**Background**
Feed mills, food packers and building-material plants still lift 25 kg woven sacks by hand, off pallets and into hoppers. A maker of handling equipment wants a six-axis bag palletizing arm for them, on its own pedestal and complete with its gripper. It will be sold from a catalogue at 300 a year. The control cabinet stands apart and is not part of this job.

**Goals**
- Carry 50 kg at the tool flange, gripper included, with the load's centre up to 250 mm from the flange.
- Reach at least 1,800 mm from the vertical axis to the wrist centre, and swing at least 300°.
- Set the gripper down flat on sacks whose tops lie 250 to 1,500 mm above the floor, up to 1,500 mm out.
- Tip a held sack to any angle over a hopper. The sacks are scrapped after emptying, so small holes in the cloth are allowed.
- Turn the three main axes at 90°/s or more and the wrist axes at 150°/s or more.

**Constraints**
- The sack and the arm must stay where they are if power or air fails.
- A main axis driven into its end of travel at full torque must leave damage that can be repaired on site.
- The gripper must stay within a sack's outline of 600 × 400 mm, so that it does not disturb the neighbouring sacks.
- The arm with pedestal and gripper weighs at most 850 kg and stands within 900 × 900 mm on a concrete floor.
- The site is indoors and dusty: IP54 for everything electrical.
- Supply: three-phase 400 V, 8 kW; compressed air at 6 bar.
- Customers also fit their own tools, so the tool flange follows ISO 9409-1-100-6-M8.

The designer's answer:

**1. From the floor pallet to the top of the stack**

The gripper comes out 305 mm deep and the wrist 180 mm long, so with the gripper pointing down the wrist centre stands 485 mm above the sack. It must work from 735 to 1,985 mm above the floor, 1,500 mm out.

I choose an upper arm of 870 mm and a forearm of 950 mm, set 150 mm above the elbow axis. Stretched, they span 870 + √(950² + 150²) = 1,832 mm. The shoulder lies 200 mm in front of the vertical axis, so reach is 2,032 mm.

- Base on the floor: the shoulder is 520 mm up, and the top sack is √(1,300² + 1,465²) = 1,959 mm away. Out of reach.
- Base on a 550 mm pedestal: the same sack is √(1,300² + 915²) = 1,590 mm away. This is the layout.

**2. Holding 50 kg at full stretch**

The worst case is everything level, with the load 430 mm beyond the wrist centre. The load puts 490 N × 2.26 m = 1,110 N m on J2. I estimate the links at 115, 46, 28 and 10 kg, which add about 1,500 N m.

| Axis | Holding torque, N m | Rated / peak, N m | Motor and ratio |
|---|---|---|---|
| J1 | none | 1,960 / 4,900 | 4.5 kW, 140 |
| J2 | 2,600 | 3,100 / 7,800 | 4.5 kW, 171 |
| J3 | 1,000 | 1,500 / 3,900 | 3 kW, 145 |
| J4 | 220 | 245 / 600 | 1 kW, 100 |
| J5 | 220 | 245 / 600 | 1 kW, 101 |
| J6 | little, load centred | 200 / 500 | 1 kW, 81 |

J2 holds without a balancer, so I leave out the spring and its pivots. Cycloidal reducers carry each joint on their own bearings. J4's reducer sees about 770 N m of tilting moment and is rated for 1,764.

The arm is one-sided, on the left, with the J2 and J3 motors on the right. A fork would need two bearings in line at each joint. The load still hangs in the middle plane, 110 mm from the reducer's face.

**3. Where the wrist motors go**

Three motors behind the elbow would drive the wrist through concentric shafts almost a metre long and bevel gears. That keeps weight off the forearm, but a 1 kW motor weighs only 3.4 kg. J5's and J6's motors out at their joints cost J2 about 115 N m, under 4% of its rating. So each motor sits at or near its own joint:

- J4's lies beside the axis and drives through spur gears, which leaves the middle free for leads.
- J5's lies across the forearm and drives a 15 mm belt, 24 to 30 teeth.
- J6's drives its reducer directly, between the ribs of a one-sided wrist.

**4. Seven lines up a turning axis**

Power, signal and air must follow J1 through ±170°. Outside the base they would sweep the floor area, so they rise on the axis, through a hollow reducer.

From the cable entry to the clamp on the turret is only 283 mm, and 170° over that is 600° a metre. Torsion cable is good for 360. The harness therefore hangs in a loop in the pedestal's column first and rises at least 530 mm on the axis: 320° a metre.

A steel tube keeps grease off the lines, and an acetal liner turns with them inside it. Beyond the turret a 40 mm conduit runs through the upper arm to a junction box on the elbow. Each lead beyond has a plug there, so a worn wrist lead is changed without opening the harness below.

**5. Running into the end of travel**

At peak torque J1 pushes its stop with 4,900 / 0.207 = 24 kN, J2 with 43 kN and J3 with up to 28 kN. Stops cast in one piece with the links would put a crash straight into the castings. Instead, five 42CrMo4 pins stand in bored sockets. Each has a thick shank and a thinner hollow stem in a polyurethane sleeve. I estimate that the stems fold at 47, 74 and 41 kN; the pin is then replaced.

**6. Gripping woven cloth**

Suction leaks through the weave. Forks cannot get under a sack that lies on others. Two rows of four curved claws pierce the cloth and come up again into slots in a press frame, so the cloth hangs in closed eyes.

A 40 mm cylinder at 6 bar pushes 754 N on a 30 mm lever arm: 23 N m for each row. Half a sack at the claws' 56 mm radius needs 7 N m. A pilot check valve in each cylinder's closing port keeps the claws shut without air. In the valve block it would leave a hose between valve and piston, and a burst there would free a claw row.

**7. Iron below, aluminium above**

- **Base, turret, upper arm:** ductile iron. At the same section aluminium would flex about 2.4 times as much, and J2 has the torque to carry the iron.
- **Elbow, forearm, wrist:** A356 in T6, because their weight acts far out. The forearm's root sees about 700 N m / 137,000 mm³ = 5 MPa, against some 60 in fatigue, so casting sets its 7 mm wall there, not stress. The section at J5's window and hatch has still to be worked out.
- **Pedestal:** an S235 column, 325 × 10 mm, between plates. Four ribs brace it, and eight M20 anchors hold it to the floor.

**Making 300 a year**

- Links: sand castings on cores, with draft, rounded roots and 3 mm of stock on machined faces. The three load-bearing aluminium links are heat-treated before their first cut.
- Pedestal: laser-cut plates and sawn tube, welded; the seats are milled afterwards.
- Gears: 16MnCr5, hobbed, case-hardened, bores and journals ground.
- Cable tubes, liner, pins, adapter and tool flange: turned.
- Gripper plates, clamps and claws: cut by laser; the claws are hardened and ground to a point.
- Bought: servos with brakes and absolute encoders, reducers, bearings, seals, belt, connectors, cylinders and valves.

**Assembly and service**

1. Weld, paint and anchor the pedestal.
2. Build turret, J1 reducer, base and cable tube upside down, then bolt them to the pedestal.
3. Add the J1 motor, J2 reducer, upper arm and J2 motor.
4. Build elbow and forearm on the bench and screw them on.
5. Pull in the harness with J1 at zero, clamp it and plug it in.
6. Fill the reducers with grease, J5's with its belt cover off: in on the motor's side, out on the carrier's. Zero each axis by its gauge holes.
7. Fit the coupler, then the finished gripper with six screws from above.

**Check against the brief**

- Payload: met for holding torque on every axis; J4 and J5 are closest, at 220 of 245 N m. The gripper with a full sack has its centre further out, near 280 mm, but weighs only 45 kg and loads J5 about the same. The tilting load on the bearings of the reducers other than J4's is to be worked out against the maker's ratings and tested.
- Reach: met, 2,032 mm against 1,800. Swing: met, 340° against 300.
- Sack heights: met, 1,590 of 1,832 mm at the worst corner.
- Tipping: met; with the forearm level, J5 turns the gripper from straight down to straight up, 90° either way of its 120. Even a whole sack on one claw row needs only 25 × 9.81 × 0.056 = 14 of 23 N m.
- Speeds: met by motor speed, 105°/s on the slowest main axis against 90, and 180°/s at the wrist against 150. Lifting 50 kg at full stretch and full speed takes J2 4.8 kW, before the reducer's losses, from a 4.5 kW motor, so it is short-time duty, to be tested once the motor's mean load over a cycle is known.
- Power or air failure: missed if J5's belt breaks. J2's brake holds 40 × 171 = 6,800 N m against 2,600; J4's, the closest, holds 3.8 × 100 = 380 against 220. The claws' check valves sit in the cylinders' own ports, so a burst hose frees no claw row; how long they hold is to be tested. J5's brake acts through the belt, so a broken belt lets the wrist drop. Before release J5 needs a second brake, on the reducer's side of the belt, that holds at least 220 / 81 = 2.7 N m and falls in as soon as the belt parts. Two things have to be worked out: what senses the break, since J5's encoder sits on the motor's side, and where the brake goes, since the reducer's input shaft ends 3 mm under the belt cover. The model doesn't have this brake yet.
- End-of-travel crash: to be tested, after working out whether a folding stem takes up the arm's energy at full speed. The sockets may deform slightly at the mouth when a pin folds; if a new pin then no longer fits, they need steel bushes.
- Gripper outline: met, about 465 × 350 mm with the claws moving, within 600 × 400.
- Mass: met, 765 of 850 kg. Floor: met, 800 mm square within 900.
- IP54: to be tested. J5's motor sits behind an open window and relies on its own seals.
- Supply: 400 V and 6 bar met. 8 kW is to be tested, since the motors add up to 15 kW and must not all peak together. The controller has to cap their sum, and the speeds that this leaves must be worked out.
- Tool flange: met, six M8 on a 100 mm circle, with a 63 mm recess and an 8 mm pin hole.

Two more trade-offs: J4, J5 and J6 are limited by the controller alone, and J1's lip seal can be renewed only with the turret off.

design.py (build123d, millimetres) builds the pieces and their assembly, and ends with product, the parts list, where each made piece names the folder of its shop programs. Its other words: bodies: what moves as one, the first standing still; joins: how the copies of a body hold; joints: a tree, each at 0 in the pose drawn; stops: copies that meet at the end of a range; loops: pins that close a linkage; couples: gears, screws, belts and cables; cables: drawn only; order: each copy with the way it comes from, and how far; show: about six seconds of the product at work; stands: false if it is held, hung or bolted down; mounted: what a wall, door or bench holds; yearly: how many are made in a year; spec: the ratings, loads, sizes and flows of such a product; drives: what moves each axis; tools: tool points with their payload. Part 1 of 5:

FILE: design.py
"""Six-axis bag-handling arm for 50 kg, on its pedestal, with a claw gripper."""

import functools
import math
from bisect import bisect
from itertools import accumulate
from typing import NamedTuple

from build123d import *


# ---------------------------------------------------------------- axes
PEDESTAL_H = 550
SHOULDER_X, SHOULDER_Z = 200, 520
UPPER_ARM_L = 870
ELBOW_RISE = 150
FOREARM_L = 950
WRIST_L = 180
J1_HOME = -90  # the arm's front lies opposite the junction box
GRIPPER_HOME = 90  # the gripper's lead clamp lies under the wrist's when J6 is in the middle of its range
POSE = (-143, 26, -27, -26, 80, -14)
# Stop pins stand just past both ends of J1, J2 and J3; the ends of the wrist axes are the controller's.
# The leads and the gripper's hose allow J4 and J6 half a turn either way, and the controller is set to that.
RANGES = ((-170, 170), (-60, 90), (-150, 70), (-180, 180), (-120, 120), (-180, 180))

# ---------------------------------------------------------------- shop standards
STOCK = 3  # on machined faces of castings
EDGE_BREAK, CAST_EDGE = 0.5, 2  # where a hand or a cable meets them, cut edges have this chamfer and cast ones this radius
PILOT_PLAY, PRESS = 0.04, 0.02
PITCH = {3: 0.5, 4: 0.7, 5: 0.8, 6: 1, 8: 1.25, 10: 1.5, 12: 1.75, 16: 2, 20: 2.5}
CLEARANCE = {3: 3.4, 4: 4.5, 5: 5.5, 6: 6.6, 8: 9, 10: 11, 12: 13.5, 16: 17.5, 20: 22}
HEAD = {3: 5.5, 4: 7, 5: 8.5, 6: 10, 8: 13, 10: 16, 12: 18, 16: 24, 20: 30}  # ISO 4762
KEY_SIZE = {3: 2.5, 4: 3, 5: 4, 6: 5, 8: 6, 10: 8, 12: 10, 16: 14, 20: 17}
COUNTERBORE = {4: 8, 5: 10, 6: 11, 8: 14, 10: 17}
KEYS = {15: (5, 2, 2.3), 19: (6, 2.5, 2.8), 24: (8, 3, 3.3), 35: (10, 3, 3.3)}  # DIN 6885: width, height over the shaft, depth in the hub
BACKLASH = 0.06  # of the module, on each gear
MOTOR_THREAD = {5: 10, 8: 14, 12: 15}  # blind, so that they stay out of the grease
RING_CORD, GLAND_H, GLAND_W = 2, 1.5, 2.8  # O-rings of reducers and cable tubes, squeezed by a quarter
SEALING_RINGS = {5: (5.2, 9, 1), 10: (10.2, 14, 1)}  # DIN 7603 A, under the grease plugs
TAPER_PLUGS = {8: (1, 8), 10: (1, 8), 16: (1.5, 10)}  # DIN 906: pitch, length
WASHERS = {8: (8.4, 16, 1.6), 10: (10.5, 20, 2)}  # ISO 7089, 300 HV, under the screws that load aluminium fully
SPRING_WASHER = (8.4, 18, 2)  # DIN 6796, pressed flat
END_PLAY = 0.3  # of a shaft between two bearings
ZERO_HOLE = (4, 6)  # one on each side of a joint; a gauge with two pins goes into them when the axis is at zero


# ---------------------------------------------------------------- bought drives (insides
class Servo(NamedTuple):
    side: int
    flange: int
    body: int
    cap_d: int
    cap: int
    pilot: float
    pilot_h: int
    pcd: int
    screw: int
    shaft: int
    shaft_l: int
    shaft_screw: int
    rotor_d: int
    bearing: tuple
    plug: int


class Reducer(NamedTuple):
    """Depths count from the carrier's face."""
    od: int
    pilot: int
    carrier: int
    bore: int
    lip: int
    front: int
    back: int
    case: int
    length: int
    case_screws: tuple  # count, circle, size
    carrier_screws: tuple
    dowel: int
    grease_ways: tuple = ()  # through a hollow one's carrier: circle, diameter
    input_bearing: tuple = ()


LARGE = Servo(180, 18, 215, 126, 45, 114.3, 4, 200, 12, 35, 79, 12, 104, (40, 80, 18), 20)
MEDIUM = Servo(130, 13, 180, 92, 36, 110, 5, 145, 8, 24, 55, 8, 74, (30, 62, 16), 20)
SMALL = Servo(80, 8, 140, 70, 30, 70, 3, 90, 5, 19, 40, 6, 44, (22, 42, 12), 12)
R1 = Reducer(336, 272, 240, 104, 12, 24, 54, 96, 102, (16, 306, 12), (9, 190, 16), 12, (146, 10), (105, 130, 13))
R2 = Reducer(325, 272, 240, 54, 8, 30, 60, 95, 125, (16, 300, 12), (12, 180, 16), 12)
R3 = Reducer(238, 202, 170, 40, 8, 28, 52, 85, 104, (16, 221, 10), (12, 136, 12), 8)
R4 = Reducer(222, 182, 156, 54, 6, 18, 36, 62, 68, (12, 204, 8), (9, 124, 10), 8, (90, 8), (55, 72, 9))
R5 = Reducer(133, 113, 100, 32, 6, 34, 50, 56, 56, (16, 123, 5), (6, 80, 8), 6)
CARRIER_RECESS_D, CARRIER_RECESS_H = 40, 5


class Stage(NamedTuple):
    """A spur pair in front of a hollow reducer"""
    module: float
    pinion: int
    wheel: int
    width: int
    sleeve: int
    flange: int
    screws: tuple
    bearing: tuple
    tube: tuple  # outside, inside, flange, screw circle
    seal: tuple

    @property
    def distance(self):
        return self.module * (self.pinion + self.wheel) / 2


S1 = Stage(2, 27, 108, 26, 64, 136, (6, 116, 8), (80, 100, 10), (60, 52, 90, 76), (60, 75, 8))
S4 = Stage(1.25, 28, 86, 16, 43, 86, (6, 73, 4), (55, 72, 9), (40, 34, 66, 54), (40, 52, 7))
RATIOS = (35, 171, 145, 32.54, 81, 81)
GEAR_HUB, GEAR_PILOT, INPUT_FLANGE = 5, 3, 12
TUBE_FLANGE, TUBE_SCREW = 5, 4
TUBE_TRACK = {S1: (6, 24), S4: (4, 18)}  # hardened and ground for the seal's lip: from and to, back from the tube's end
TUBE_LEAD = {S1: (2, 5.5), S4: (1.5, 4)}  # the cone that opens the seal's lip: across, along


class Stop(NamedTuple):
    """A stop pin: a thick shank in the casting, and a thinner, hollow stem that bends first"""
    shank: int
    depth: int
    stem: int
    screw_l: int


# The drives' peaks put 24, 43 and 28 kN on the stems. These fold at 47, 74 and 41 kN; sockets and lugs bear that.
P1, P2, P3 = Stop(26, 38, 21, 35), Stop(32, 53, 23, 50), Stop(34, 68, 20, 65)
STOP_OUT, STOP_HEAD_H, STOP_FILLET, STOP_SCREW, STOP_SCREW_Z, STOP_SLEEVE_D = 32, 3, 2, 8, -14, 36
EAR_R, EAR_OUT, EAR_FLANK = 32, 3, 55


class LeadClamp(NamedTuple):
    length: int
    lanes: dict  # lane: its place along the clamp

    @property
    def screws(self):
        return [(side * (self.length / 2 - 6), 0) for side in (-1, 1)]


# ---------------------------------------------------------------- pedestal
FOOT_W, FOOT_T, ANCHOR_AT, ANCHOR_L = 800, 25, 355, 55
TOP_W, TOP_T, TOP_SEAT = 550, 20, (90, 1)
FOOT_HOLE, TOP_HOLE = 220, 290  # the harness hangs through the top one
TOP_Z = PEDESTAL_H + TOP_SEAT[1] - TOP_T
COLUMN_D, COLUMN_WALL = 325, 10
COLUMN_H = TOP_Z - FOOT_T
RIB_T, RIB_W, RIB_TOP, RIB_FOOT = 12, 58, 100, 190
BASE_DOWEL, BASE_DOWELS = (10, 30), ((-198, -225), (198, -225))

# ---------------------------------------------------------------- base
BOLT_AT, BOLT_SEAT, BOLT_SPOT = 225, 34, 46
BASE_W, BASE_PARTING, BASE_PLATE_Z = 484, 8, 32
FOOT_R, LEG_ROOT, LEG_TOP = 42, 80, 100
CONE_R, NECK_R, NECK_Z, BASE_H = 204, 172, 102, 138
JACK_R, JACK_Z, JACK_SPOT, JACK_SCREW = 257, (38, 62), 30, 12  # a jacking thread through each leg
BASE_WALL, DECK_Z = 15, 104
J1_Z = 132
BOX_W, BOX_Y, BOX_H, BOX_WALL, BOX_GAP_R = 250, 380, 195, 12, 180
HATCH_W, HATCH_H, HATCH_Z = 186, 122, 100
PANEL_W, PANEL_H, PANEL_T = 230, 166, 5
PANEL_SCREWS = [(x, y) for x in (-104, 0, 104) for y in (-72, 72)]
STOP_R, STOP_LUG_W, STOP_LUG_TOP, STOP_LUG_KNEE, STOP_LUG_FOOT = 207, 32, 252, 222, 96
GASKET_T, GASKET_GAP = 2, 1.6  # under the connector plate, free and squeezed
SOCKETS_AT, SOCKET_SPANS, SOCKET_FLANGE = ((-42, -33), (58, -33)), (103, 70), 5.5  # heavy connectors, sizes 16B and 6B, by their screws
EARTH_AT, LUG_T, TOOTHED_WASHER = (-56, 128), 1, (6.4, 11, 0.7)
AIR_AT, BATTERY_AT, BATTERY_SCREW = (-76, 34), (16, 34), 46
BULKHEAD_Y = (211, 227)  # shuts the junction box off from the open base
ENTRY_Z, ENTRY_FRAME, ENTRY_HOLE, ENTRY_SCREWS = 62, (147, 58, 17), (112, 36), (65, 16)  # a split cable entry for a size 24B cut-out
# The lines in that entry: x, diameter
LINES = {"air": (49, 8), "power": (31, 18), "J1 power": (11, 12), "J2 power": (-6, 12), "signal": (-24, 14), "J1 encoder": (-39, 6), "J2 encoder": (-50, 6)}
LOOP_Y, LOOP_Z = 126, -230  # they go down into the column there, and turn up to J1's axis at that depth
BOARD_PLUGS = ((-34, 0), (32, 0))  # cell, encoders
BOARD_AT, BOARD_W, BOARD_H, BOARD_T, BOARD_HOLES, STANDOFF_H = (8, 30), 104, 48, 1.6, (46, 18), 10

# ---------------------------------------------------------------- turret
DRUM_Z, DRUM_R, DRUM_TOP_R = J1_Z + R1.back, 168, 183
TABLE_R, TABLE_Z, TABLE_T = 228, 283, 17
PAD_Z, PAD_W = 329, 196
J1_MOTOR_WAY = 240
J1_GEAR_Z, ROOF_BOSS, PINION_ROOM = 250, 124, 61
J1_RUN_OUT = 7  # the pilot bore runs right through into the gear chamber
RING_R, RING_Y, RECESS_R, RECESS_Y = 174, -54, 152, -33
J2_Y, J2_MOTOR_Y = 110, -44
WALL_Y, LEDGE_Y, LEDGE_Z, WALL_HEEL, WALL_KNEE, WALL_TOE, WEB_T = -12, 28, 500, -208, 385, 208, 26
WINDOW = [(-104, PAD_Z - 1, 4), (48, PAD_Z - 1, 4), (48, 500, 22)]
J2_STOP_R, J2_STOPS, J2_EAR_Y = 183, (-78, 108), -20
J1_STOP_Z = 261
LIFT_R, LIFT_WAYS, LIFT_BOSS_R, LIFT_SCREW = 210, (45, 120, 200, 315), 19, 16  # for eye bolts or fork brackets
# The harness turns with the turret, in a liner, and is clamped over it on J1's axis
LINER_D, LINER_BORE, LINER_Z, LINER_HEAD, LINER_MOUTH, LINER_PRESS = 50, 44, (95, 326), (66, 13), 56, 0.1
LINER_BOSS_WALL = 8  # round the seat of the liner's head
HARNESS_CLAMP_Z, HARNESS_CLAMP_T, HARNESS_CLAMP_BACK, HARNESS_CAP = 338, 15, -25, (36, 27)  # the cap's half length and height
HARNESS_TAIL_SCREWS, HARNESS_CAP_SCREW, INSERT_D, INSERT_SQUEEZE = (64, 86), 29, 42, 1
LANES = {"power": (-8, 6), "signal": (9, 3.5), "air": (3.5, 14.5), "J1 power": (-7, -11), "J2 power": (6.5, -11.5), "J1 encoder": (-15.5, -5), "J2 encoder": (15, -6)}

# ---------------------------------------------------------------- upper arm
ARM_IN, ARM_PARTING, ARM_OUT, ARM_DRAFT, ARM_EDGE = 108, 170, 236, 3, 8
ARM_PAD_Y = 105
HUB2_R, HUB3_R = 142, 108
ARM_SIDE = ((122, 60), (86, 520), (99, 850))
ARM_WALL, POCKET2_R, POCKET2_Y, POCKET3_Y = 13, 123, 140, 132
BEAM_END, SLOPE_END, HUB3_Y = 705, 815, 186
CORE_HOLE_D, CORE_HOLE_Z = 65, 570
ARM_LUG_W, ARM_LUG_Z, ARM_LUG_Y = 66, (166, 203), 56
LUG_WALL, LUG_WALL_Z = 30, (210, 270)  # the wall behind that lug, and where it runs out
J3_LUG, J3_LUG_R, J3_LUG_WAY, J3_LUG_Y = (34, 38), 140, -69, 64
ARM_CLAMP_Z = 745

# ---------------------------------------------------------------- elbow
J3_Y, J3_MOTOR_Y = 110, -20
ELBOW_R, ELBOW_Y, ELBOW_RECESS_R = 125, -48, 105
WEB_Y, WEB_CORE = (-38, 46), 8
WEB_BLEND = 6  # at its root on the barrel, and on its top edges, which carry the forearm's moment
WEB_POCKETS = ([(63, 111, 4), (91, 87, 60), (110, 62, 4), (110, 111, 8)], [(120, 40, 5), (128, 0, 60), (126, -21, 4), (170, 26, 5)])  # from both sides
BARREL_X, BARREL_R, BARREL_END_R, BARREL_WALL_X = (120, 226), 112, 111, 140
BULGE_R, RIDGE_R, RIDGE_Z, J4_MOTOR_WAY = 56, 56, 66, 65
J4_X, J4_GEAR_X, J4_ROOM_R = 262, 145, 93
J3_STOP_AT, J3_STOP_Y = (170, 58), 104  # the pin that meets the arm's side
J3_STOP_FLOOR = 24  # under its socket, so that the screw's thread ends blind, outside J4's grease
J3_EAR, J3_EAR_Y = (142, 125), -34  # radius and angle of the one that meets its lug
TIE_BOSS_AT, TIE_BOSS_D = (133, -62, 58), 20  # for a cable tie's holder
JUNCTION_AT, JUNCTION, JUNCTION_LID, FITTING = (10, 26), (90, 68, 72), 8, (50, 54)

# ---------------------------------------------------------------- forearm and wrist
ADAPTER_X, FLANGE_R, FLANGE_T, FOREARM_SPIGOT = 282, 108, 16, 150
FOREARM_SCREWS, FOREARM_DOWEL = (8, 196, 8), (8, 20)
FOREARM_WALL = 7
# x, y from, y to, z from, z to, fullness
FOREARM_ROWS = [(292, -84, 84, -84, 84, 2), (340, -82, 82, -82, 82, 2), (410, -77, 77, -77, 77, 2), (500, -73, 73, -73, 73, 2), (590, -71, 72, -71, 71, 2.05),
                (670, -71, 82, -71, 71, 2.4), (740, -70, 96, -71, 71, 2.8), (806, -64, 102, -71, 71, 3.1)]
FOREARM_NOSE = 16
CHEEK_Y, CHEEK_R, CHEEK_TAIL_X, CHEEK_TAIL_R = (78, 116), 86, 742, 69
J5_Y, BELT_SPAN, BELT_Y, BELT_W = 60, 195, 138, 15
J5_MOTOR_X = FOREARM_L - BELT_SPAN
MOTOR_HATCH = (92, 86)
TAIL_WALL, TAIL_ROOM_H = 16, 80  # the cheek's tail is cored out from inside, to the thickness of the bars beside the hatch that feed it
WINDOW_X, WINDOW_L, WINDOW_H = 730, 142, 104
DRAIN_D, DRAINS = 10, ((322, 0, -84), (800, 18, -72))  # at both ends of the hollow's floor
LEAD_HOLE_X, LEAD_HOLE_D, GROMMET_D, GROMMET_L, GROMMET_Y = 628, 64, 70, 20, 78
COVER_H, COVER_WALL, COVER_SKIRT, COVER_SLOPE, COVER_SEAT = 48, 5, 18, 20, 16
COVER_SCREWS = [(683, 0), (842, 66), (842, -66), (1004, 54), (1004, -54)]
MOTOR_PLATE, MOTOR_PLATE_T, MOTOR_SLOTS, SLOT_TRAVEL = (106, 122, 32), 8, (14, 51), 2
PULLEY_TEETH, BELT_PITCH, PULLEY_W = (24, 30), 5, 21  # HTD 5M
CAP_T, CAP_HUB_D, CAP_H, CAP_BEARING, CAP_SEAL = 12, 52, 24, (15, 32, 9), (15, 26, 7)
TAIL_BEARING, TAIL_RELIEF = (12, 24, 6), (20, 14)  # in the wrist housing, for the far end of J5's input
J5_OUTLET_DEPTH = 11  # from the carrier's face to the grease way, which passes under that bearing's shoulder
J6_X, J6_MOTOR_X, HOUSING_R, HOUSING_END = 156, 62, 74, 172
DISC_R, DISC_Y = 54, 42
WRIST_RIB_Z, WRIST_RIB_X, WRIST_RIB_Y = (46, 58), 10, -8  # on both sides of J6's motor: their faces, where they begin, how far they reach across
WRIST_GAP, WRIST_CORNER = 86, 1.5  # milled between the ribs
TOOL_D, TOOL_RECESS, TOOL_SCREWS, TOOL_PIN = 125, (63, 7), (6, 100, 8), 8  # ISO 9409-1-100-6-M8
TOOL_SEAL, TOOL_LEAD, TOOL_CLOCKING = (125, 140, 8), (2.75, 6), 15  # from the carrier's dowel to the tool's pin
TOOL_PLUG_WELL = (11, 7)  # sinks J6's grease plug under the recess, which stays free for a tool's spigot
LEAD_CIRCLE = 10  # the radius on which the wrist's leads lie
LEADS = (8, 7, 5, 5, 7, 6)  # their diameters, lane by lane: air, J6's motor and encoder, J5's encoder and motor, the gripper's cable
SIX_LEADS, FOUR_LEADS = LeadClamp(72, {1: 20, 2: 12, 5: 4.5, 0: -4, 4: -13, 3: -20.5}), LeadClamp(56, {1: 12, 2: 4, 5: -3.5, 0: -12})
LEAD_CLAMP_W, LEAD_CLAMP_H, LEAD_CLAMP_Z = 16, 21, 14
CONDUIT_D, CLAMP, CLAMP_Z, CLAMP_SEAT = 40, (74, 26, 70, 56), 43, 50  # block's width, length and height, screws apart; height of the conduit, of the screws' heads

# ---------------------------------------------------------------- gripper; z counts from the tool flange
COUPLER_T, PLATE_T = 10, 10
COUPLER_D, COUPLER_PILOT, COUPLER_SCREWS, COUPLER_PIN = 184, (124, 8), (6, 168, 6), (6, 20)
HEAD_PLATE, DECK_PLATE, PRESS_FRAME = (420, 224), (460, 280), (460, 270, 8)
POST_D, POST_L, POST_AT = 20, 118, (196, 99)
DECK_TOP = -COUPLER_T - PLATE_T - POST_L
LEG_AT, LEG_W, LEG_T, LEG_L, LEG_SCREW = (220, 110), 50, 15, 149, 17
LEG_HOLES, LEG_HOLE_D = (28, 60, 92), 22
SHAFT_Z, SHAFT_FLATS, SPACER, JOURNAL_D = -272, 19, (22.1, 28, 48), 15
BALL_BEARING, BALL_SEAT = (26, 9, 22, 12), 10  # spherical: ring's diameter and width, ball's diameter and width
CLAW_R, CLAW_T, CLAW_W, CLAW_HUB_R, CLAW_ROOT, CLAW_TIP = 56, 5, 10, 17, 68, -59
CLAW_SLOT, CLAW_SLOT_Y = (10, 24), 65  # in the press frame; the closed points stand in them
POINT_T, POINT_ANGLE = 0.4, 8
LEVER_R, LEVER_WAY, LEVER_T, LEVER_NOTCH, CYLINDER_X, PIN_D = 48, 34, 8, (9, 16), 48, 10
STROKE, CYLINDER_BORE, CYLINDER_SIDE, CYLINDER_BODY, FORK_W = 80, 40, 54, (24, 151), 26
PIVOT_Y, PIVOT_Z, BRACKET_Y, BRACKET_W, BRACKET_T = -127, SHAFT_Z + 50, -112, 40, 12
TERMINAL_BOX, TERMINAL_X, TERMINAL_SCREW = (90, 170, 85), 165, 62
TERMINAL_LID, GLAND_THREAD, GLANDS = 16, (12, 1.5, 8), [(12, y) for y in (-54, -18, 18, 54)]
VALVE, VALVE_X, REGULATOR, REGULATOR_X = (90, 130, 84), 62, (56, 110, 70), -40

# ---------------------------------------------------------------- places
UP, DOWN, LEFT, RIGHT, FORE, AFT = (0, 0, 1), (0, 0, -1), (0, 1, 0), (0, -1, 0), (1, 0, 0), (-1, 0, 0)
HERE, FLIP = Location(), Rot(180, 0, 0)
ADD, SUBTRACT, INTERSECT = Mode.ADD, Mode.SUBTRACT, Mode.INTERSECT
ON, UNDER = (Align.CENTER, Align.CENTER, Align.MIN), (Align.CENTER, Align.CENTER, Align.MAX)


def facing(origin, way):
    return Plane(origin, UP if way[0] else FORE, way).location


def polar(r, angle):
    return r * math.cos(math.radians(angle)), r * math.sin(math.radians(angle))


def ring(count, circle, start=None):
    """Points on a bolt circle, half a step off the x axis unless told otherwise."""
    return [polar(circle / 2, (180 / count if start is None else start) + 360 * k / count) for k in range(count)]


def corners(x, y):
    return [(x, y), (-x, y), (-x, -y), (x, -y)]


def spots(frame, points, z=0, flip=False):
    return [frame * Pos(x, y, z) * (FLIP if flip else HERE) for x, y in points]


def side_view(y):
    """A sketch plane with x forward and the sketch's y up; its normal points to the right."""
    return Plane((0, y, 0), FORE, RIGHT)


# Each link has x forward, y to the left and z up.
BASE = Pos(0, 0, PEDESTAL_H)
TURRET = BASE * Rot(0, 0, J1_HOME + POSE[0])
ARM = TURRET * Pos(SHOULDER_X, 0, SHOULDER_Z) * Rot(0, POSE[1], 0)
ELBOW = ARM * Pos(0, 0, UPPER_ARM_L) * Rot(0, POSE[2], 0)
FOREARM = ELBOW * Pos(0, 0, ELBOW_RISE) * Rot(POSE[3], 0, 0)
WRIST = FOREARM * Pos(FOREARM_L, 0, 0) * Rot(0, POSE[4], 0)
TOOL = WRIST * Rot(POSE[5], 0, 0) * facing((WRIST_L, 0, 0), FORE)
GRIPPER = TOOL * Rot(0, 0, GRIPPER_HOME) * FLIP

# A reducer's z points out of its carrier's face, a motor's along its shaft.
J1_SEAT = facing((0, 0, J1_Z), DOWN)
J1_MOTOR_AT = polar(S1.distance, J1_MOTOR_WAY)
J1_MOTOR = facing((*J1_MOTOR_AT, PAD_Z), DOWN)
J2_IN_TURRET, J2_IN_ARM = facing((SHOULDER_X, J2_Y, SHOULDER_Z), LEFT), facing((0, J2_Y, 0), LEFT)
J2_MOTOR = facing((SHOULDER_X, J2_MOTOR_Y, SHOULDER_Z), LEFT) * Rot(0, 0, -90)
J3_IN_ARM, J3_IN_ELBOW = facing((0, J3_Y, UPPER_ARM_L), LEFT), facing((0, J3_Y, 0), LEFT)
J3_MOTOR = facing((0, J3_MOTOR_Y, 0), LEFT) * Rot(0, 0, 180)
J4_IN_ELBOW, J4_IN_FOREARM = facing((J4_X, 0, ELBOW_RISE), FORE), facing((J4_X, 0, 0), FORE)
BARREL_AXIS = facing((0, 0, ELBOW_RISE), FORE)
J4_MOTOR_AT = polar(S4.distance, J4_MOTOR_WAY)
J4_MOTOR = BARREL_AXIS * Pos(*J4_MOTOR_AT, BARREL_X[0]) * Rot(0, 0, J4_MOTOR_WAY - 90)
J5_IN_FOREARM, J5_IN_WRIST = facing((FOREARM_L, J5_Y, 0), RIGHT), facing((0, J5_Y, 0), RIGHT)
J5_MOTOR = facing((J5_MOTOR_X, CHEEK_Y[1], 0), LEFT)
J6_IN_WRIST, J6_IN_TOOL = facing((J6_X, 0, 0), FORE), Pos(0, 0, J6_X - WRIST_L) * Rot(0, 0, -TOOL_CLOCKING)
J6_MOTOR = facing((J6_MOTOR_X, 0, 0), FORE) * Rot(0, 0, 180)
PANEL_SEAT = facing((0, BOX_Y, HATCH_Z), LEFT) * Rot(0, 0, 180)
PANEL = PANEL_SEAT * Pos(0, 0, GASKET_GAP)
FOREARM_JOINT = facing((ADAPTER_X, 0, 0), FORE)


# ---------------------------------------------------------------- sketches and features
def outline(points):
    """A polygon; a third number rounds that corner."""
    with BuildSketch() as sketch:
        Polygon(*[p[:2] for p in points], align=None)
        for p in points:
            if len(p) > 2:
                fillet(sketch.vertices().sort_by_distance((p[0], p[1], 0))[0], p[2])
    return Sketch([f if f.normal_at().Z > 0 else -f for f in sketch.faces()])


def rectangle(w, h, r=0, at=(0, 0)):
    with BuildSketch() as sketch, Locations(at):
        RectangleRounded(w, h, r) if r else Rectangle(w, h)
    return sketch.sketch


def disc(d, at=(0, 0)):
    with BuildSketch() as sketch, Locations(at):
        Circle(d / 2)
    return sketch.sketch


def teardrop(x0, r0, x1, r1):
    """Two circles on the x axis and their tangents."""
    angle = math.degrees(math.acos((r0 - r1) / (x1 - x0)))
    (a, b), (c, d) = polar(r0, angle), polar(r1, angle)
    with BuildSketch() as sketch:
        with BuildLine():
            ThreePointArc((x0 + a, b), (x0 - r0, 0), (x0 + a, -b))
            Line((x0 + a, -b), (x1 + c, -d))
            ThreePointArc((x1 + c, -d), (x1 + r1, 0), (x1 + c, d))
            Line((x1 + c, d), (x0 + a, b))
        make_face()
    return sketch.sketch


def turned(profile, at=HERE, mode=ADD):
    """Revolves (radius, height) points about the z axis of a place."""
    revolve(Plane(at * Rot(90, 0, 0)) * outline(profile), Plane(at).location.z_axis, mode=mode)


def sleeve(inside, outside, z0, z1, at=HERE, mode=ADD):
    turned([(inside / 2, z0), (outside / 2, z0), (outside / 2, z1), (inside / 2, z1)], at, mode)


def prism(sketch, z0, z1, at=HERE, mode=ADD, taper=0):
    """Extrudes a sketch from z0 to z1 of a place; a taper narrows it toward z1."""
    face = sketch.face() if z1 > z0 else -sketch.face()
    extrude(face.moved(at * Pos(0, 0, z0)), abs(z1 - z0), taper=taper, mode=mode)


def blend(builder, radius, where, hollow=False):
    """Rounds the creases whose middle passes the test; hollow: only the inside corners among them."""
    sides = {}
    for face in builder.faces():
        for edge in face.edges():
            sides.setdefault(edge, []).append(face)

    def crease(edge):
        a, b = (face.normal_at(edge @ 0.5) for face in sides[edge])
        return a.get_angle(b) > 12 and (not hollow or builder.part.is_inside(edge @ 0.5 + (a - b).normalized() * 0.3))

    fillet([edge for edge, faces in sides.items() if len(faces) == 2 and where(edge @ 0.5) and crease(edge)], radius)


def cast_boss(sketch, z0, z1, at, taper):
    """A drafted prism whose end at z1 has a rounded edge."""
    with BuildPart() as boss:
        prism(sketch, z0, z1, at, taper=taper)
        blend(boss, CAST_EDGE, lambda p: abs(Plane(at).to_local_coords(p).Z - z1) < 0.1)
    return boss.part


def drafted(low, high, half, at):
    """Keeps what lies between two faces along x of a place; they stand out toward its y = 0, the parting."""
    out = half * math.tan(math.radians(1.2))
    prism(outline([(low, -half), (high, -half), (high + out, 0), (high, half), (low, half), (low - out, 0)]), -1200, 1200, at, INTERSECT)


class Cut(NamedTuple):
    """Machined features of one size. Each place is a mouth, with z out of the metal; size is a diameter or (width, height, radius)."""
    name: str
    kind: str  # face, pocket, bore, lead-in, drill, drill blind, ream, ream blind, tap, tap through
    places: list
    size: object
    depth: float
    lead: float = 0
    fine: float = 0
    corner: float = 0  # the radius between a pocket's floor and its wall

    @property
    def pitch(self):
        return self.fine or PITCH[self.size]


def faced(name, place, size, stock=STOCK + 1, kind="face"):
    return Cut(name, kind, [p * Pos(0, 0, stock) for p in (place if isinstance(place, list) else [place])], size, stock)


def cutter(feature):
    r = 0 if isinstance(feature.size, tuple) else feature.size / 2
    with BuildPart() as tool:
        if not r:
            prism(rectangle(*feature.size), 0, -feature.depth)
            if feature.corner:
                fillet(tool.faces().sort_by(Axis.Z)[0].edges(), feature.corner)
        elif feature.kind == "tap":
            pitch = feature.pitch
            core, floor = round(feature.size - pitch + 0.01, 1) / 2, -feature.depth - 3 * pitch
            turned([(0, 0), (r, 0), (r, -feature.depth), (core, -feature.depth), (core, floor), (0, floor)])
        else:
            mouth = [(r + feature.lead, 0), (r, -feature.lead)] if feature.lead else [(r, 0)]
            turned([(0, 0), *mouth, (r, -feature.depth), (0, -feature.depth)])
    return tool.part.solid()


def machine(features):
    for feature in features:
        tool = cutter(feature)
        add([tool.moved(place) for place in feature.places], mode=SUBTRACT)


class Rim(NamedTuple):
    """The cut edges round a flat face, which are broken. The place lies on the face, with z out of the metal."""
    name: str
    place: Location
    windows: bool = False  # also round its openings, but for the screw holes
    where: object = None  # picks among the edges, by their middle

    def edges(self, shape):
        plane = Plane(self.place)
        face = max((f for f in shape.faces().filter_by(plane) if abs(plane.to_local_coords(f.center()).Z) < 0.01), key=lambda f: f.area)
        windows = [w for w in face.inner_wires() if self.windows and max(w.bounding_box().size) > CLEARANCE[20] + 1]
        return [e for wire in (face.outer_wire(), *windows) for e in wire.edges() if not self.where or self.where(e @ 0.5)]


def both_sides(thick, **which):
    return [Rim("top face", Pos(0, 0, thick), **which), Rim("underside", FLIP, **which)]


def break_edges(builder, rims):
    for rim in rims:
        chamfer(rim.edges(builder.part), EDGE_BREAK)


def radial(frame, r, angle, z):
    """A place on a round face, with z outward."""
    return frame * Rot(0, 0, angle) * facing((r, 0, z), FORE)


def plug_port(name, place, size, depth):
    """A passage from a cast or round face, with a thread for a taper plug; drawn parallel"""
    pitch, length = TAPER_PLUGS[size]
    mouth = [place * Pos(0, 0, 1)]
    return Cut(name, "tap", mouth, size, length + 3 * pitch + 1, fine=pitch), Cut(name, "drill blind", mouth, size - pitch, depth + 1)


def zero_holes(*places):
    return Cut("zero holes", "ream blind", [place * Pos(0, 0, 2) for place in places], ZERO_HOLE[0], ZERO_HOLE[1] + 2)


def stop_sockets(name, pin, places, through=0):
    return [Cut(f"{name} stop pin sockets", "bore", places, pin.shank, pin.depth, 0.5),
            Cut(f"{name} stop pin threads", "tap through" if through else "tap", [p * Pos(0, 0, -pin.depth) for p in places], STOP_SCREW, through or 13)]


def ear(r, angle):
    """A lobe round a stop pin, thickest outside it, whose flanks run out into a ring."""
    return teardrop(0, EAR_R + polar(r + EAR_OUT, EAR_FLANK)[0], r + EAR_OUT, EAR_R).rotate(Axis.Z, angle)


def lead_clamp_threads(clamp, place):
    return Cut("lead clamp threads", "tap", spots(place, clamp.screws), 4, 10)


def grease_points(r):
    return ring(3, r.grease_ways[0], 80)


def case_points(r):
    return ring(*r.case_screws[:2])


def carrier_points(r):
    return ring(*r.carrier_screws[:2])


def dowel_point(r):
    return [(r.carrier_screws[1] / 2, 0)]


def case_seat(name, r, frame, run_out=2):
    """run_out: how far the bore goes on past the end of the reducer's case."""
    size = r.case_screws[2]
    return [Cut(f"{name} pilot bore", "bore", [frame * Pos(0, 0, -r.back)], r.pilot, r.case - r.back + run_out, 1 if r.od > 200 else 0.5),
            Cut(f"{name} case threads", "tap", spots(frame, case_points(r), -r.back), size, round(1.6 * size) + 4)]


def dowel_slot(name, r, places, depth):
    """The carrier is centred by its rim, so its dowel only clocks it, in a radial slot."""
    return Cut(f"{name} dowel slot", "pocket", places, (r.dowel + 3, r.dowel + 2 * PILOT_PLAY, r.dowel / 2), depth)


def carrier_seat(name, r, frame, rim, wall):
    return [Cut(f"{name} carrier recess", "bore", [frame * Pos(0, 0, -rim) * FLIP], r.carrier, rim, 0.5),
            Cut(f"{name} carrier screw holes", "drill", spots(frame, carrier_points(r), 0, True), CLEARANCE[r.carrier_screws[2]], wall),
            dowel_slot(name, r, spots(frame, dowel_point(r), 0, True), r.dowel + 1)]


def motor_seat(name, m, frame, depth, in_line=False):
    """in_line: the pilot is bored from the reducer's side, in one holding with that one's."""
    mouth = frame * FLIP
    bore = [Cut(f"{name} motor pilot bore", "bore", [frame * Pos(0, 0, depth + 1)], m.pilot, depth + STOCK + 2),
            Cut(f"{name} motor pilot bore", "lead-in", [mouth], m.pilot, 5, 0.5)]
    return [*(bore if in_line else [Cut(f"{name} motor pilot bore", "bore", [mouth], m.pilot, depth, 0.5)]),
            Cut(f"{name} motor threads", "tap", spots(frame, ring(4, m.pcd), 0, True), m.screw, MOTOR_THREAD[m.screw])]


def gear_outline(module, teeth):
    """Involute teeth of 20 degrees, one on the x axis, with the root that a hob leaves."""
    pitch, rack = module * teeth / 2, math.radians(20)
    base, tip, root, corner = pitch * math.cos(rack), pitch + module, pitch - 1.25 * module, 0.2 * module
    thick = (math.pi / 2 - BACKLASH) * module / 2

    def half(r):
        angle = math.acos(min(base / r, 1))
        return math.degrees(thick / pitch + math.tan(rack) - rack - math.tan(angle) + angle)

    low = max(base, root + corner)
    flank = [(r, half(r)) for r in (low + (tip - low) * k / 4 for k in range(5))]
    foot = min(flank[0][1] + math.degrees(corner / root), 170 / teeth)
    with BuildSketch() as sketch:
        with BuildLine():
            for k in range(teeth):
                middle, step = 360 * k / teeth, 360 / teeth
                for way in (-1, 1):
                    Line(polar(root, middle + way * foot), polar(low, middle + way * flank[0][1]))
                    ThreePointArc(*[polar(r, middle + way * a) for r, a in flank[::2]])
                Line(polar(tip, middle - flank[-1][1]), polar(tip, middle + flank[-1][1]))
                Line(polar(root, middle + foot), polar(root, middle + step - foot))
        make_face()
    return sketch.sketch


def section(x, y0, y1, z0, z1, n, slope):
    """A rounded outline across x, n: 2 an ellipse, 3 full. Both halves lean in from the parting by slope."""
    y, half, edges = (y0 + y1) / 2, (y1 - y0) / 2, []
    for high in (z1, z0):
        lean = slope * abs(high)
        turns = [k * math.pi / 400 for k in range(401)]
        rise = [abs(math.sin(t)) ** (2 / n) if 0 < k < 400 else 0 for k, t in enumerate(turns)]
        fine = [Vector(x, y + (half - lean * r) * math.copysign(abs(math.cos(t)) ** (2 / n), math.cos(t)), high * r) for t, r in zip(turns, rise)]
        run = [0, *accumulate((b - a).length for a, b in zip(fine, fine[1:]))]
        marks = [(bisect(run, s := run[-1] * k / 12) - 1, s) for k in range(1, 12)]
        points = [fine[0], *(fine[i] + (fine[i + 1] - fine[i]) * ((s - run[i]) / (run[i + 1] - run[i])) for i, s in marks), fine[-1]]
        ways = [Vector(0, -lean, way * high).normalized() * (run[-1] / 12) for way in (1, -1)]
        edges.append(Edge.make_spline(points, ways, parameters=list(range(13)), scale=False))
    return Face(Wire(edges))


def flowing(rows, wall=0):
    """Sections through rows, less a wall."""
    return [section(x, y0 + wall, y1 - wall, z0 + wall, z1 - wall, n, math.tan(math.radians(1.5))) for x, y0, y1, z0, z1, n in rows]


# ---------------------------------------------------------------- pedestal
ANCHORS = corners(ANCHOR_AT, ANCHOR_AT) + ring(4, 2 * ANCHOR_AT, 0)
BOLTS = corners(BOLT_AT, BOLT_AT)
TOP_CUTS = [Cut("seats for the feet", "pocket", spots(HERE, BOLTS, TOP_T), *TOP_SEAT),  # milled level after welding
            Cut("dowel holes", "ream", spots(HERE, BASE_DOWELS, TOP_T - TOP_SEAT[1]), BASE_DOWEL[0] - PRESS, TOP_T - TOP_SEAT[1])]
FOOT_RIMS = both_sides(FOOT_T)
TOP_RIMS = both_sides(TOP_T, windows=True, where=lambda p: math.hypot(abs(p.X) - BOLT_AT, abs(p.Y) - BOLT_AT) > TOP_SEAT[0] / 2 + 1)  # the feet cover their seats
RIB_RIMS = both_sides(RIB_T, where=lambda p: p.X > RIB_W / 2 and 1 < p.Y < COLUMN_H - 1)  # the free edge; the others are welded


def plate(sketch, thick, cuts=(), rims=()):
    with BuildPart() as piece:
        extrude(sketch, thick)
        machine(cuts)
        break_edges(piece, rims)
    return piece.part


def pedestal_blank(width, middle, holes):
    with BuildSketch() as sketch:
        RectangleRounded(width, width, 12)
        Circle(middle / 2, mode=SUBTRACT)
        with Locations(*holes):
            Circle(CLEARANCE[20] / 2, mode=SUBTRACT)
    return sketch.sketch


def foot_blank():
    return pedestal_blank(FOOT_W, FOOT_HOLE, ANCHORS)


def top_blank():
    return pedestal_blank(TOP_W, TOP_HOLE, BOLTS)


def make_foot_plate():
    return plate(foot_blank(), FOOT_T, rims=FOOT_RIMS)


def make_top_plate():
    return plate(top_blank(), TOP_T, TOP_CUTS, TOP_RIMS)


def make_column():
    with BuildPart() as column:
        sleeve(COLUMN_D - 2 * COLUMN_WALL, COLUMN_D, 0, COLUMN_H)
    return column.part


def rib_blank():
    relief = 12  # clears the column's seam
    return outline([(relief, 0), (RIB_FOOT, 0), (RIB_FOOT, 15), (RIB_W, 110, 60), (RIB_W, COLUMN_H - 55, 60), (RIB_TOP, COLUMN_H - 10), (RIB_TOP, COLUMN_H),
                    (relief, COLUMN_H), (0, COLUMN_H - relief), (0, relief)])


def make_pedestal_rib():
    return plate(rib_blank(), RIB_T, rims=RIB_RIMS)


# ---------------------------------------------------------------- base
@functools.cache
def base_leg():
    reach = math.hypot(BOLT_AT, BOLT_AT)
    with BuildPart() as leg:
        prism(teardrop(NECK_R - 50, LEG_ROOT, reach, FOOT_R), BASE_PARTING, LEG_TOP + 30, taper=4)
        prism(outline([(NECK_R - 60, LEG_TOP + 20), (reach + FOOT_R + 5, BASE_PLATE_Z - 1), (reach + FOOT_R + 5, 200), (0, 200), (0, LEG_TOP + 20)]), -100, 100,
              side_view(0).location, SUBTRACT)
        blend(leg, 7, lambda p: p.Z > BASE_PLATE_Z - 4 and abs(p.Y) + p.X > NECK_R)
        prism(disc(2 * FOOT_R - 2, (reach, 0)), BASE_PARTING, -STOCK, taper=4)
    return leg.part


@functools.cache
def base_leg_room():
    """The legs are hollow up to their feet"""
    reach = math.hypot(BOLT_AT, BOLT_AT)
    with BuildPart() as room:
        prism(teardrop(NECK_R - 50, LEG_ROOT - BASE_WALL - 2, reach - FOOT_R - 34, 36), -STOCK, LEG_TOP, taper=4)
        prism(outline([(NECK_R - 60, LEG_TOP + 3), (reach + FOOT_R + 5, BASE_PLATE_Z - 18), (reach + FOOT_R + 5, 200), (0, 200), (0, LEG_TOP + 3)]), -100, 100,
              side_view(0).location, SUBTRACT)
        blend(room, 8, lambda p: p.Z > BASE_PLATE_Z and p.X > NECK_R - 20)
        prism(teardrop(JACK_R - 5, JACK_SPOT / 2 + 2, reach, JACK_SPOT / 2), JACK_Z[0], LEG_TOP, mode=SUBTRACT)
    return room.part


@functools.cache
def base_skin():
    with BuildPart() as box:
        prism(outline([(-BOX_W / 2, 60), (BOX_W / 2, 60), (BOX_W / 2, BOX_Y + 6, 14), (-BOX_W / 2, BOX_Y + 6, 14)]), BASE_PARTING, BOX_H, taper=1.2)
        fillet(box.faces().sort_by(Axis.Z)[-1].edges(), 7)
        turned([(0, BASE_H - 12), (BOX_GAP_R - 1, BASE_H - 12, 4), (BOX_GAP_R + 2, BOX_H + 1), (0, BOX_H + 1)], mode=SUBTRACT)
    with BuildPart() as lug:  # J1's stop, buttressed under the pin's path
        flank = [(STOP_LUG_FOOT / 2, BOX_H - 4), (STOP_LUG_W / 2, STOP_LUG_KNEE, 16), (STOP_LUG_W / 2 - 1, STOP_LUG_TOP, 3)]
        prism(outline(flank + [(-x, *rest) for x, *rest in flank[::-1]]), -30, 30, side_view(STOP_R).location)
        prism(rectangle(STOP_LUG_FOOT + 4, 44, 0, (0, STOP_R + 2)), BOX_H - 4, STOP_LUG_TOP, mode=INTERSECT, taper=2)
    with BuildPart() as base:
        prism(rectangle(BASE_W, BASE_W, 50), BASE_PARTING, BASE_PLATE_Z, taper=4)
        fillet(base.faces().sort_by(Axis.Z)[-1].edges(), 8)
        turned([(0, BASE_PARTING + 2), (CONE_R + 12, BASE_PARTING + 2), (NECK_R, NECK_Z, 60), (NECK_R - 2, BASE_H - 2, 6), (R1.carrier / 2 + 12, BASE_H - 1, 3),
                (R1.carrier / 2 + 10, BASE_H + STOCK), (0, BASE_H + STOCK)])
        with PolarLocations(0, 4, 45):
            add(base_leg())
        blend(base, 10, lambda p: BASE_PARTING + 1 < p.Z < NECK_Z + 10, hollow=True)
        add(box.part)
        blend(base, 5, lambda p: p.Y > 100 and abs(p.X) < BOX_W / 2 + 2 and p.Z < BASE_H - 14, hollow=True)
        add(lug.part)
    return base.part


@functools.cache
def base_room():
    inside = BOX_W - 2 * BOX_WALL - 4
    with BuildPart() as room:
        prism(rectangle(inside, BOX_Y - 14 - 120, 12, (0, (BOX_Y - 14 + 120) / 2)), BASE_PARTING + BOX_WALL, BOX_H - BOX_WALL)
        sleeve(0, 2 * (BOX_GAP_R + BOX_WALL + 1), DECK_Z - 8, BOX_H, mode=SUBTRACT)
        fillet([*room.faces().sort_by(Axis.Z)[0].edges(), *room.faces().sort_by(Axis.Z)[-1].edges()], 4)
        prism(rectangle(BOX_W, BULKHEAD_Y[1] - BULKHEAD_Y[0], 0, (0, sum(BULKHEAD_Y) / 2)), 0, BOX_H, mode=SUBTRACT)
        blend(room, 3, lambda p: min(abs(p.Y - y) for y in BULKHEAD_Y) < 0.1)
        prism(rectangle(*ENTRY_HOLE, 4), 1, BULKHEAD_Y[0] - BULKHEAD_Y[1] - 1, ENTRY_SEAT)
        prism(rectangle(HATCH_W, HATCH_H, 12), -20, 12, PANEL_SEAT)
        turned([(0, -STOCK), (CONE_R - BASE_WALL, -STOCK), (CONE_R - BASE_WALL - 1, BASE_PLATE_Z, 30), (NECK_R - BASE_WALL, DECK_Z - STOCK, 14), (0, DECK_Z - STOCK)])
        with PolarLocations(0, 4, 45):
            add(base_leg_room())
    return room.part


def tube_screws(s):
    return ring(4, s.tube[3])


def tube_gland(s, place):
    return Cut("cable tube O-ring seat", "pocket", [place], s.tube[0] + 2 * GLAND_W, GLAND_H)


ENTRY_SEAT = facing((0, BULKHEAD_Y[1], ENTRY_Z), LEFT)
EARTH_SEAT = facing((EARTH_AT[0], BULKHEAD_Y[1], EARTH_AT[1]), LEFT)
J1_OUTLET = radial(J1_SEAT, NECK_R - 1, 200, (J1_Z - DECK_Z) / 2)
BASE_CUTS = [
    faced("feet", spots(HERE, BOLTS, 0, True), 2 * FOOT_R + 2),
    faced("deck underside", Pos(0, 0, DECK_Z) * FLIP, R1.carrier_screws[1] + 34, kind="pocket"),
    tube_gland(S1, Pos(0, 0, DECK_Z) * FLIP),
    Cut("cable tube threads", "tap", spots(HERE, tube_screws(S1), DECK_Z, True), TUBE_SCREW, 10),
    Cut("base dowel hole", "ream blind", spots(HERE, BASE_DOWELS[:1], 0, True), BASE_DOWEL[0], 14),
    Cut("base dowel slot", "pocket", spots(HERE, BASE_DOWELS[1:], 0, True), (BASE_DOWEL[0] + 3, BASE_DOWEL[0] + 2 * PILOT_PLAY, BASE_DOWEL[0] / 2), 13),
    faced("reducer seat", Pos(0, 0, BASE_H), R1.carrier + 28),
    *carrier_seat("J1", R1, J1_SEAT, BASE_H - J1_Z, J1_Z - DECK_Z),
    Cut("cable tube bore", "bore", [Pos(0, 0, J1_Z)], S1.tube[0], J1_Z - DECK_Z, 0.5),
    Cut("J1 grease way", "drill blind", spots(J1_SEAT, grease_points(R1)[1:2], 0, True), R1.grease_ways[1], 14),
    faced("bolt seats", spots(HERE, BOLTS, BOLT_SEAT), BOLT_SPOT, 30, "pocket"),
    Cut("bolt holes", "drill", spots(HERE, BOLTS, BOLT_SEAT), CLEARANCE[20], BOLT_SEAT),
    faced("jacking seats", spots(HERE, ring(4, 2 * JACK_R), JACK_Z[1]), JACK_SPOT, 14, "pocket"),
    Cut("jacking threads", "tap through", spots(HERE, ring(4, 2 * JACK_R), JACK_Z[1]), JACK_SCREW, JACK_Z[1] - JACK_Z[0]),
    faced("panel face", PANEL_SEAT, (BOX_W + 4, BOX_H + 4, 1), 7),
    Cut("panel threads", "tap", spots(PANEL_SEAT, PANEL_SCREWS), 5, 9),
    Cut("cable entry threads", "tap", spots(ENTRY_SEAT, corners(*ENTRY_SCREWS)), 5, 10),
    Cut("earth thread", "tap", [EARTH_SEAT], 6, 10),
    *plug_port("J1 grease outlet", J1_OUTLET, 16, NECK_R + 8 - R1.grease_ways[0] / 2),
    zero_holes(radial(HERE, NECK_R - 1, 0, 124)),
]
BASE_RIMS = [Rim("junction box's underside", Pos(0, 0, BASE_PARTING) * FLIP, where=lambda p: p.Y > TOP_W / 2)]  # it overhangs the pedestal


def casting(skin, room, cuts, rims=()):
    with BuildPart() as piece:
        add(skin)
        add(room, mode=SUBTRACT)
        machine(cuts)
        break_edges(piece, rims)
    return piece.part


def make_base():
    return casting(base_skin(), base_room(), BASE_CUTS, BASE_RIMS)


# ---------------------------------------------------------------- turret
J2_FACE, ROOF_Z = J2_Y - R2.back, J1_GEAR_Z + S1.width + GEAR_HUB
J1_SEAL_Z = ROOF_Z + S1.bearing[2] + 2
J2_STOP_AT = [polar(J2_STOP_R, angle - 90) for angle in J2_STOPS]
TURRET_CLAMP = Pos(28, 186, TABLE_Z + TABLE_T - 1) * Rot(0, 0, -30)
TURRET_STOPS = [Pos(STOP_R, 0, J1_STOP_Z) * FLIP, *spots(J2_IN_TURRET, J2_STOP_AT, -R2.back)]
LIFT_POINTS = [polar(LIFT_R, angle) for angle in LIFT_WAYS]
TURRET_PLUGS = [Pos(-48, 82, TABLE_Z + TABLE_T - 1), J2_IN_TURRET * Pos(0, -113, RECESS_Y - J2_Y + 2) * FLIP]


@functools.cache
def turret_wall():
    """The wall that braces the shoulder ring; its upper part steps back to a ledge."""
    back, front = polar(RING_R - 3, 128), polar(RING_R - 3, -44)
    shape = outline([(WALL_HEEL, TABLE_Z + 8), (WALL_TOE, TABLE_Z + 8), (SHOULDER_X + front[0], SHOULDER_Z + front[1]), (SHOULDER_X + back[0], SHOULDER_Z + back[1]),
                     (WALL_HEEL + 2, WALL_KNEE, 70)])
    with BuildPart() as wall:
        prism(shape, 0, -WALL_Y, side_view(0).location, taper=3)
        prism(shape, 0, 2 - J2_FACE, side_view(0).location, taper=3)
        prism(outline([(-200, LEDGE_Z), (SHOULDER_X, LEDGE_Z), (SHOULDER_X, 800), (-200, 800)]), -J2_FACE, -LEDGE_Y, side_view(0).location, SUBTRACT, taper=3)
        for y in (WALL_Y, J2_FACE):
            prism(outline(WINDOW), 0, -y, side_view(0).location, SUBTRACT, taper=-2)
        blend(wall, 6, lambda p: p.Z > TABLE_Z + 20 and (p.Y < WALL_Y + 0.1 or p.Y > J2_FACE - 2.1))
        prism(rectangle(120, 160, 8, (124, TABLE_Z + 78)), -WEB_T - WALL_Y, -J2_FACE, side_view(0).location, SUBTRACT, taper=-2)  # leaves a web under the ring
    return wall.part

@functools.cache
def turret_skin():
    top, (mx, my) = TABLE_Z + TABLE_T, J1_MOTOR_AT
    left, right, near = mx - PAD_W / 2, mx + PAD_W / 2, my - PAD_W / 2
    ring_axis = facing((SHOULDER_X, 0, SHOULDER_Z), LEFT)
    with BuildPart() as pad:
        prism(outline([(left - 4, 0), (left, near, 32), (right - 4, near, 32), (right + 1, 0), (right - 1, J2_FACE - 4), (left - 2, J2_FACE - 4)]), TABLE_Z - 8,
              PAD_Z + 12)
        sleeve(0, LINER_HEAD[0] + 2 * LINER_BOSS_WALL, TABLE_Z - 8, PAD_Z + 12)
        prism(outline([(near - 1, TABLE_Z + 3), (0, TABLE_Z - 3), (J2_FACE, TABLE_Z - 1), (J2_FACE, PAD_Z + 6), (0, PAD_Z + 7), (near - 1, PAD_Z + 2)]), -300, 300,
              Plane.YZ.location, INTERSECT)
    with BuildPart() as bosses:  # each runs on to the parting, so that the pattern draws
        for x, y in LIFT_POINTS:
            prism(teardrop(4, LIFT_BOSS_R + 4, abs(y), LIFT_BOSS_R), J1_STOP_Z - 10, top + 10, Pos(x, 0, 0) * Rot(0, 0, math.copysign(90, y)))
        drafted(J1_STOP_Z + 1, top + 1, TABLE_R + 2, Rot(0, -90, 0))
        blend(bosses, CAST_EDGE, lambda p: True)
    with BuildPart() as turret:
        turned([(0, DRUM_Z - 10), (DRUM_R, DRUM_Z - 10), (DRUM_R + 3, 222, 120), (DRUM_TOP_R, TABLE_Z - 6, 14), (TABLE_R, TABLE_Z, 5), (TABLE_R, top + 10),
                (0, top + 10)])
        drafted(DRUM_Z - 1, top, TABLE_R + 2, Rot(0, -90, 0))
        blend(turret, 5, lambda p: p.Z > top - 1)
        add(turret_wall())
        add(pad.part)
        turned([(0, RECESS_Y), (RECESS_R - 3, RECESS_Y, 8), (RECESS_R, RING_Y, 4), (RING_R - 4, RING_Y, 7), (RING_R, 0), (RING_R - 2, J2_FACE + STOCK),
                (0, J2_FACE + STOCK)], ring_axis)
        prism(rectangle(PAD_W - 6, PAD_W - 6, 24), RECESS_Y + 1, J2_MOTOR_Y - STOCK, ring_axis, taper=5)
        blend(turret, 5, lambda p: abs(p.Y - RECESS_Y) < 0.1, hollow=True)
        for low, high, width in ((134, 128, 18), (WALL_TOE - 22, SHOULDER_X + 75, 27)):  # two ribs under the ring's right side
            rib = outline([(low - width, top - 5), (low, top - 5), (high, SHOULDER_Z - RING_R + 32), (high - width, SHOULDER_Z - RING_R + 32)])
            prism(rib, 0, 52, side_view(0).location, taper=3)
        blend(turret, 5, lambda p: top - 1 < p.Z < top + 6 and p.Y < WALL_Y - 4 and p.X < right + 9, hollow=True)
        blend(turret, 5, lambda p: abs(p.Y - LEDGE_Y) < 1, hollow=True)
        for angle in J2_STOPS:
            prism(ear(J2_STOP_R, angle - 90), 0, J2_FACE + STOCK, ring_axis, taper=2)
            add(cast_boss(ear(J2_STOP_R, angle - 90), 0, J2_EAR_Y, ring_axis, 2))
        for y in (-36, 36):
            add(cast_boss(rectangle(74, 38, 4, (TABLE_R - 28, J1_STOP_Z + 16)), 0, y, side_view(0).location, 2))
        add(bosses.part)
    return turret.part


@functools.cache
def turret_room():
    """The gear chamber in the drum and the reducer's room in the ring"""
    pilot, step = R1.pilot / 2 - STOCK, J1_Z + R1.case + 2 - STOCK
    deep, roof = -R2.length - 4, ROOF_Z - STOCK
    with BuildPart() as room:
        turned([(0, DRUM_Z - 10), (pilot, DRUM_Z - 10), (pilot, step + 4, 4), (DRUM_R - 14, step + 10, 8), (DRUM_TOP_R - 20, roof + 5, 10), (ROOF_BOSS / 2 + 3, roof + 5),
                (ROOF_BOSS / 2, roof), (0, roof)])
        turned([(0, PAD_Z - roof - 3), (PINION_ROOM / 2 + 1, PAD_Z - roof - 3), (PINION_ROOM / 2 + 1, LARGE.shaft_l + 4), (14, LARGE.shaft_l + 10),
                (14, LARGE.shaft_l + 21), (0, LARGE.shaft_l + 21)], J1_MOTOR)
        turned([(0, -R2.back + 6), (R2.pilot / 2 - STOCK, -R2.back + 6), (R2.pilot / 2 - STOCK, -R2.case), (R2.carrier / 2 + 7, -R2.case), (R2.carrier / 2 + 6, deep, 4),
                (LARGE.pilot / 2 - STOCK, deep), (LARGE.pilot / 2 - STOCK, J2_MOTOR_Y - J2_Y - 6), (0, J2_MOTOR_Y - J2_Y - 6)], J2_IN_TURRET)
    return room.part


def clamp_screws(place):
    return spots(place, [(-CLAMP[3] / 2, 0), (CLAMP[3] / 2, 0)])
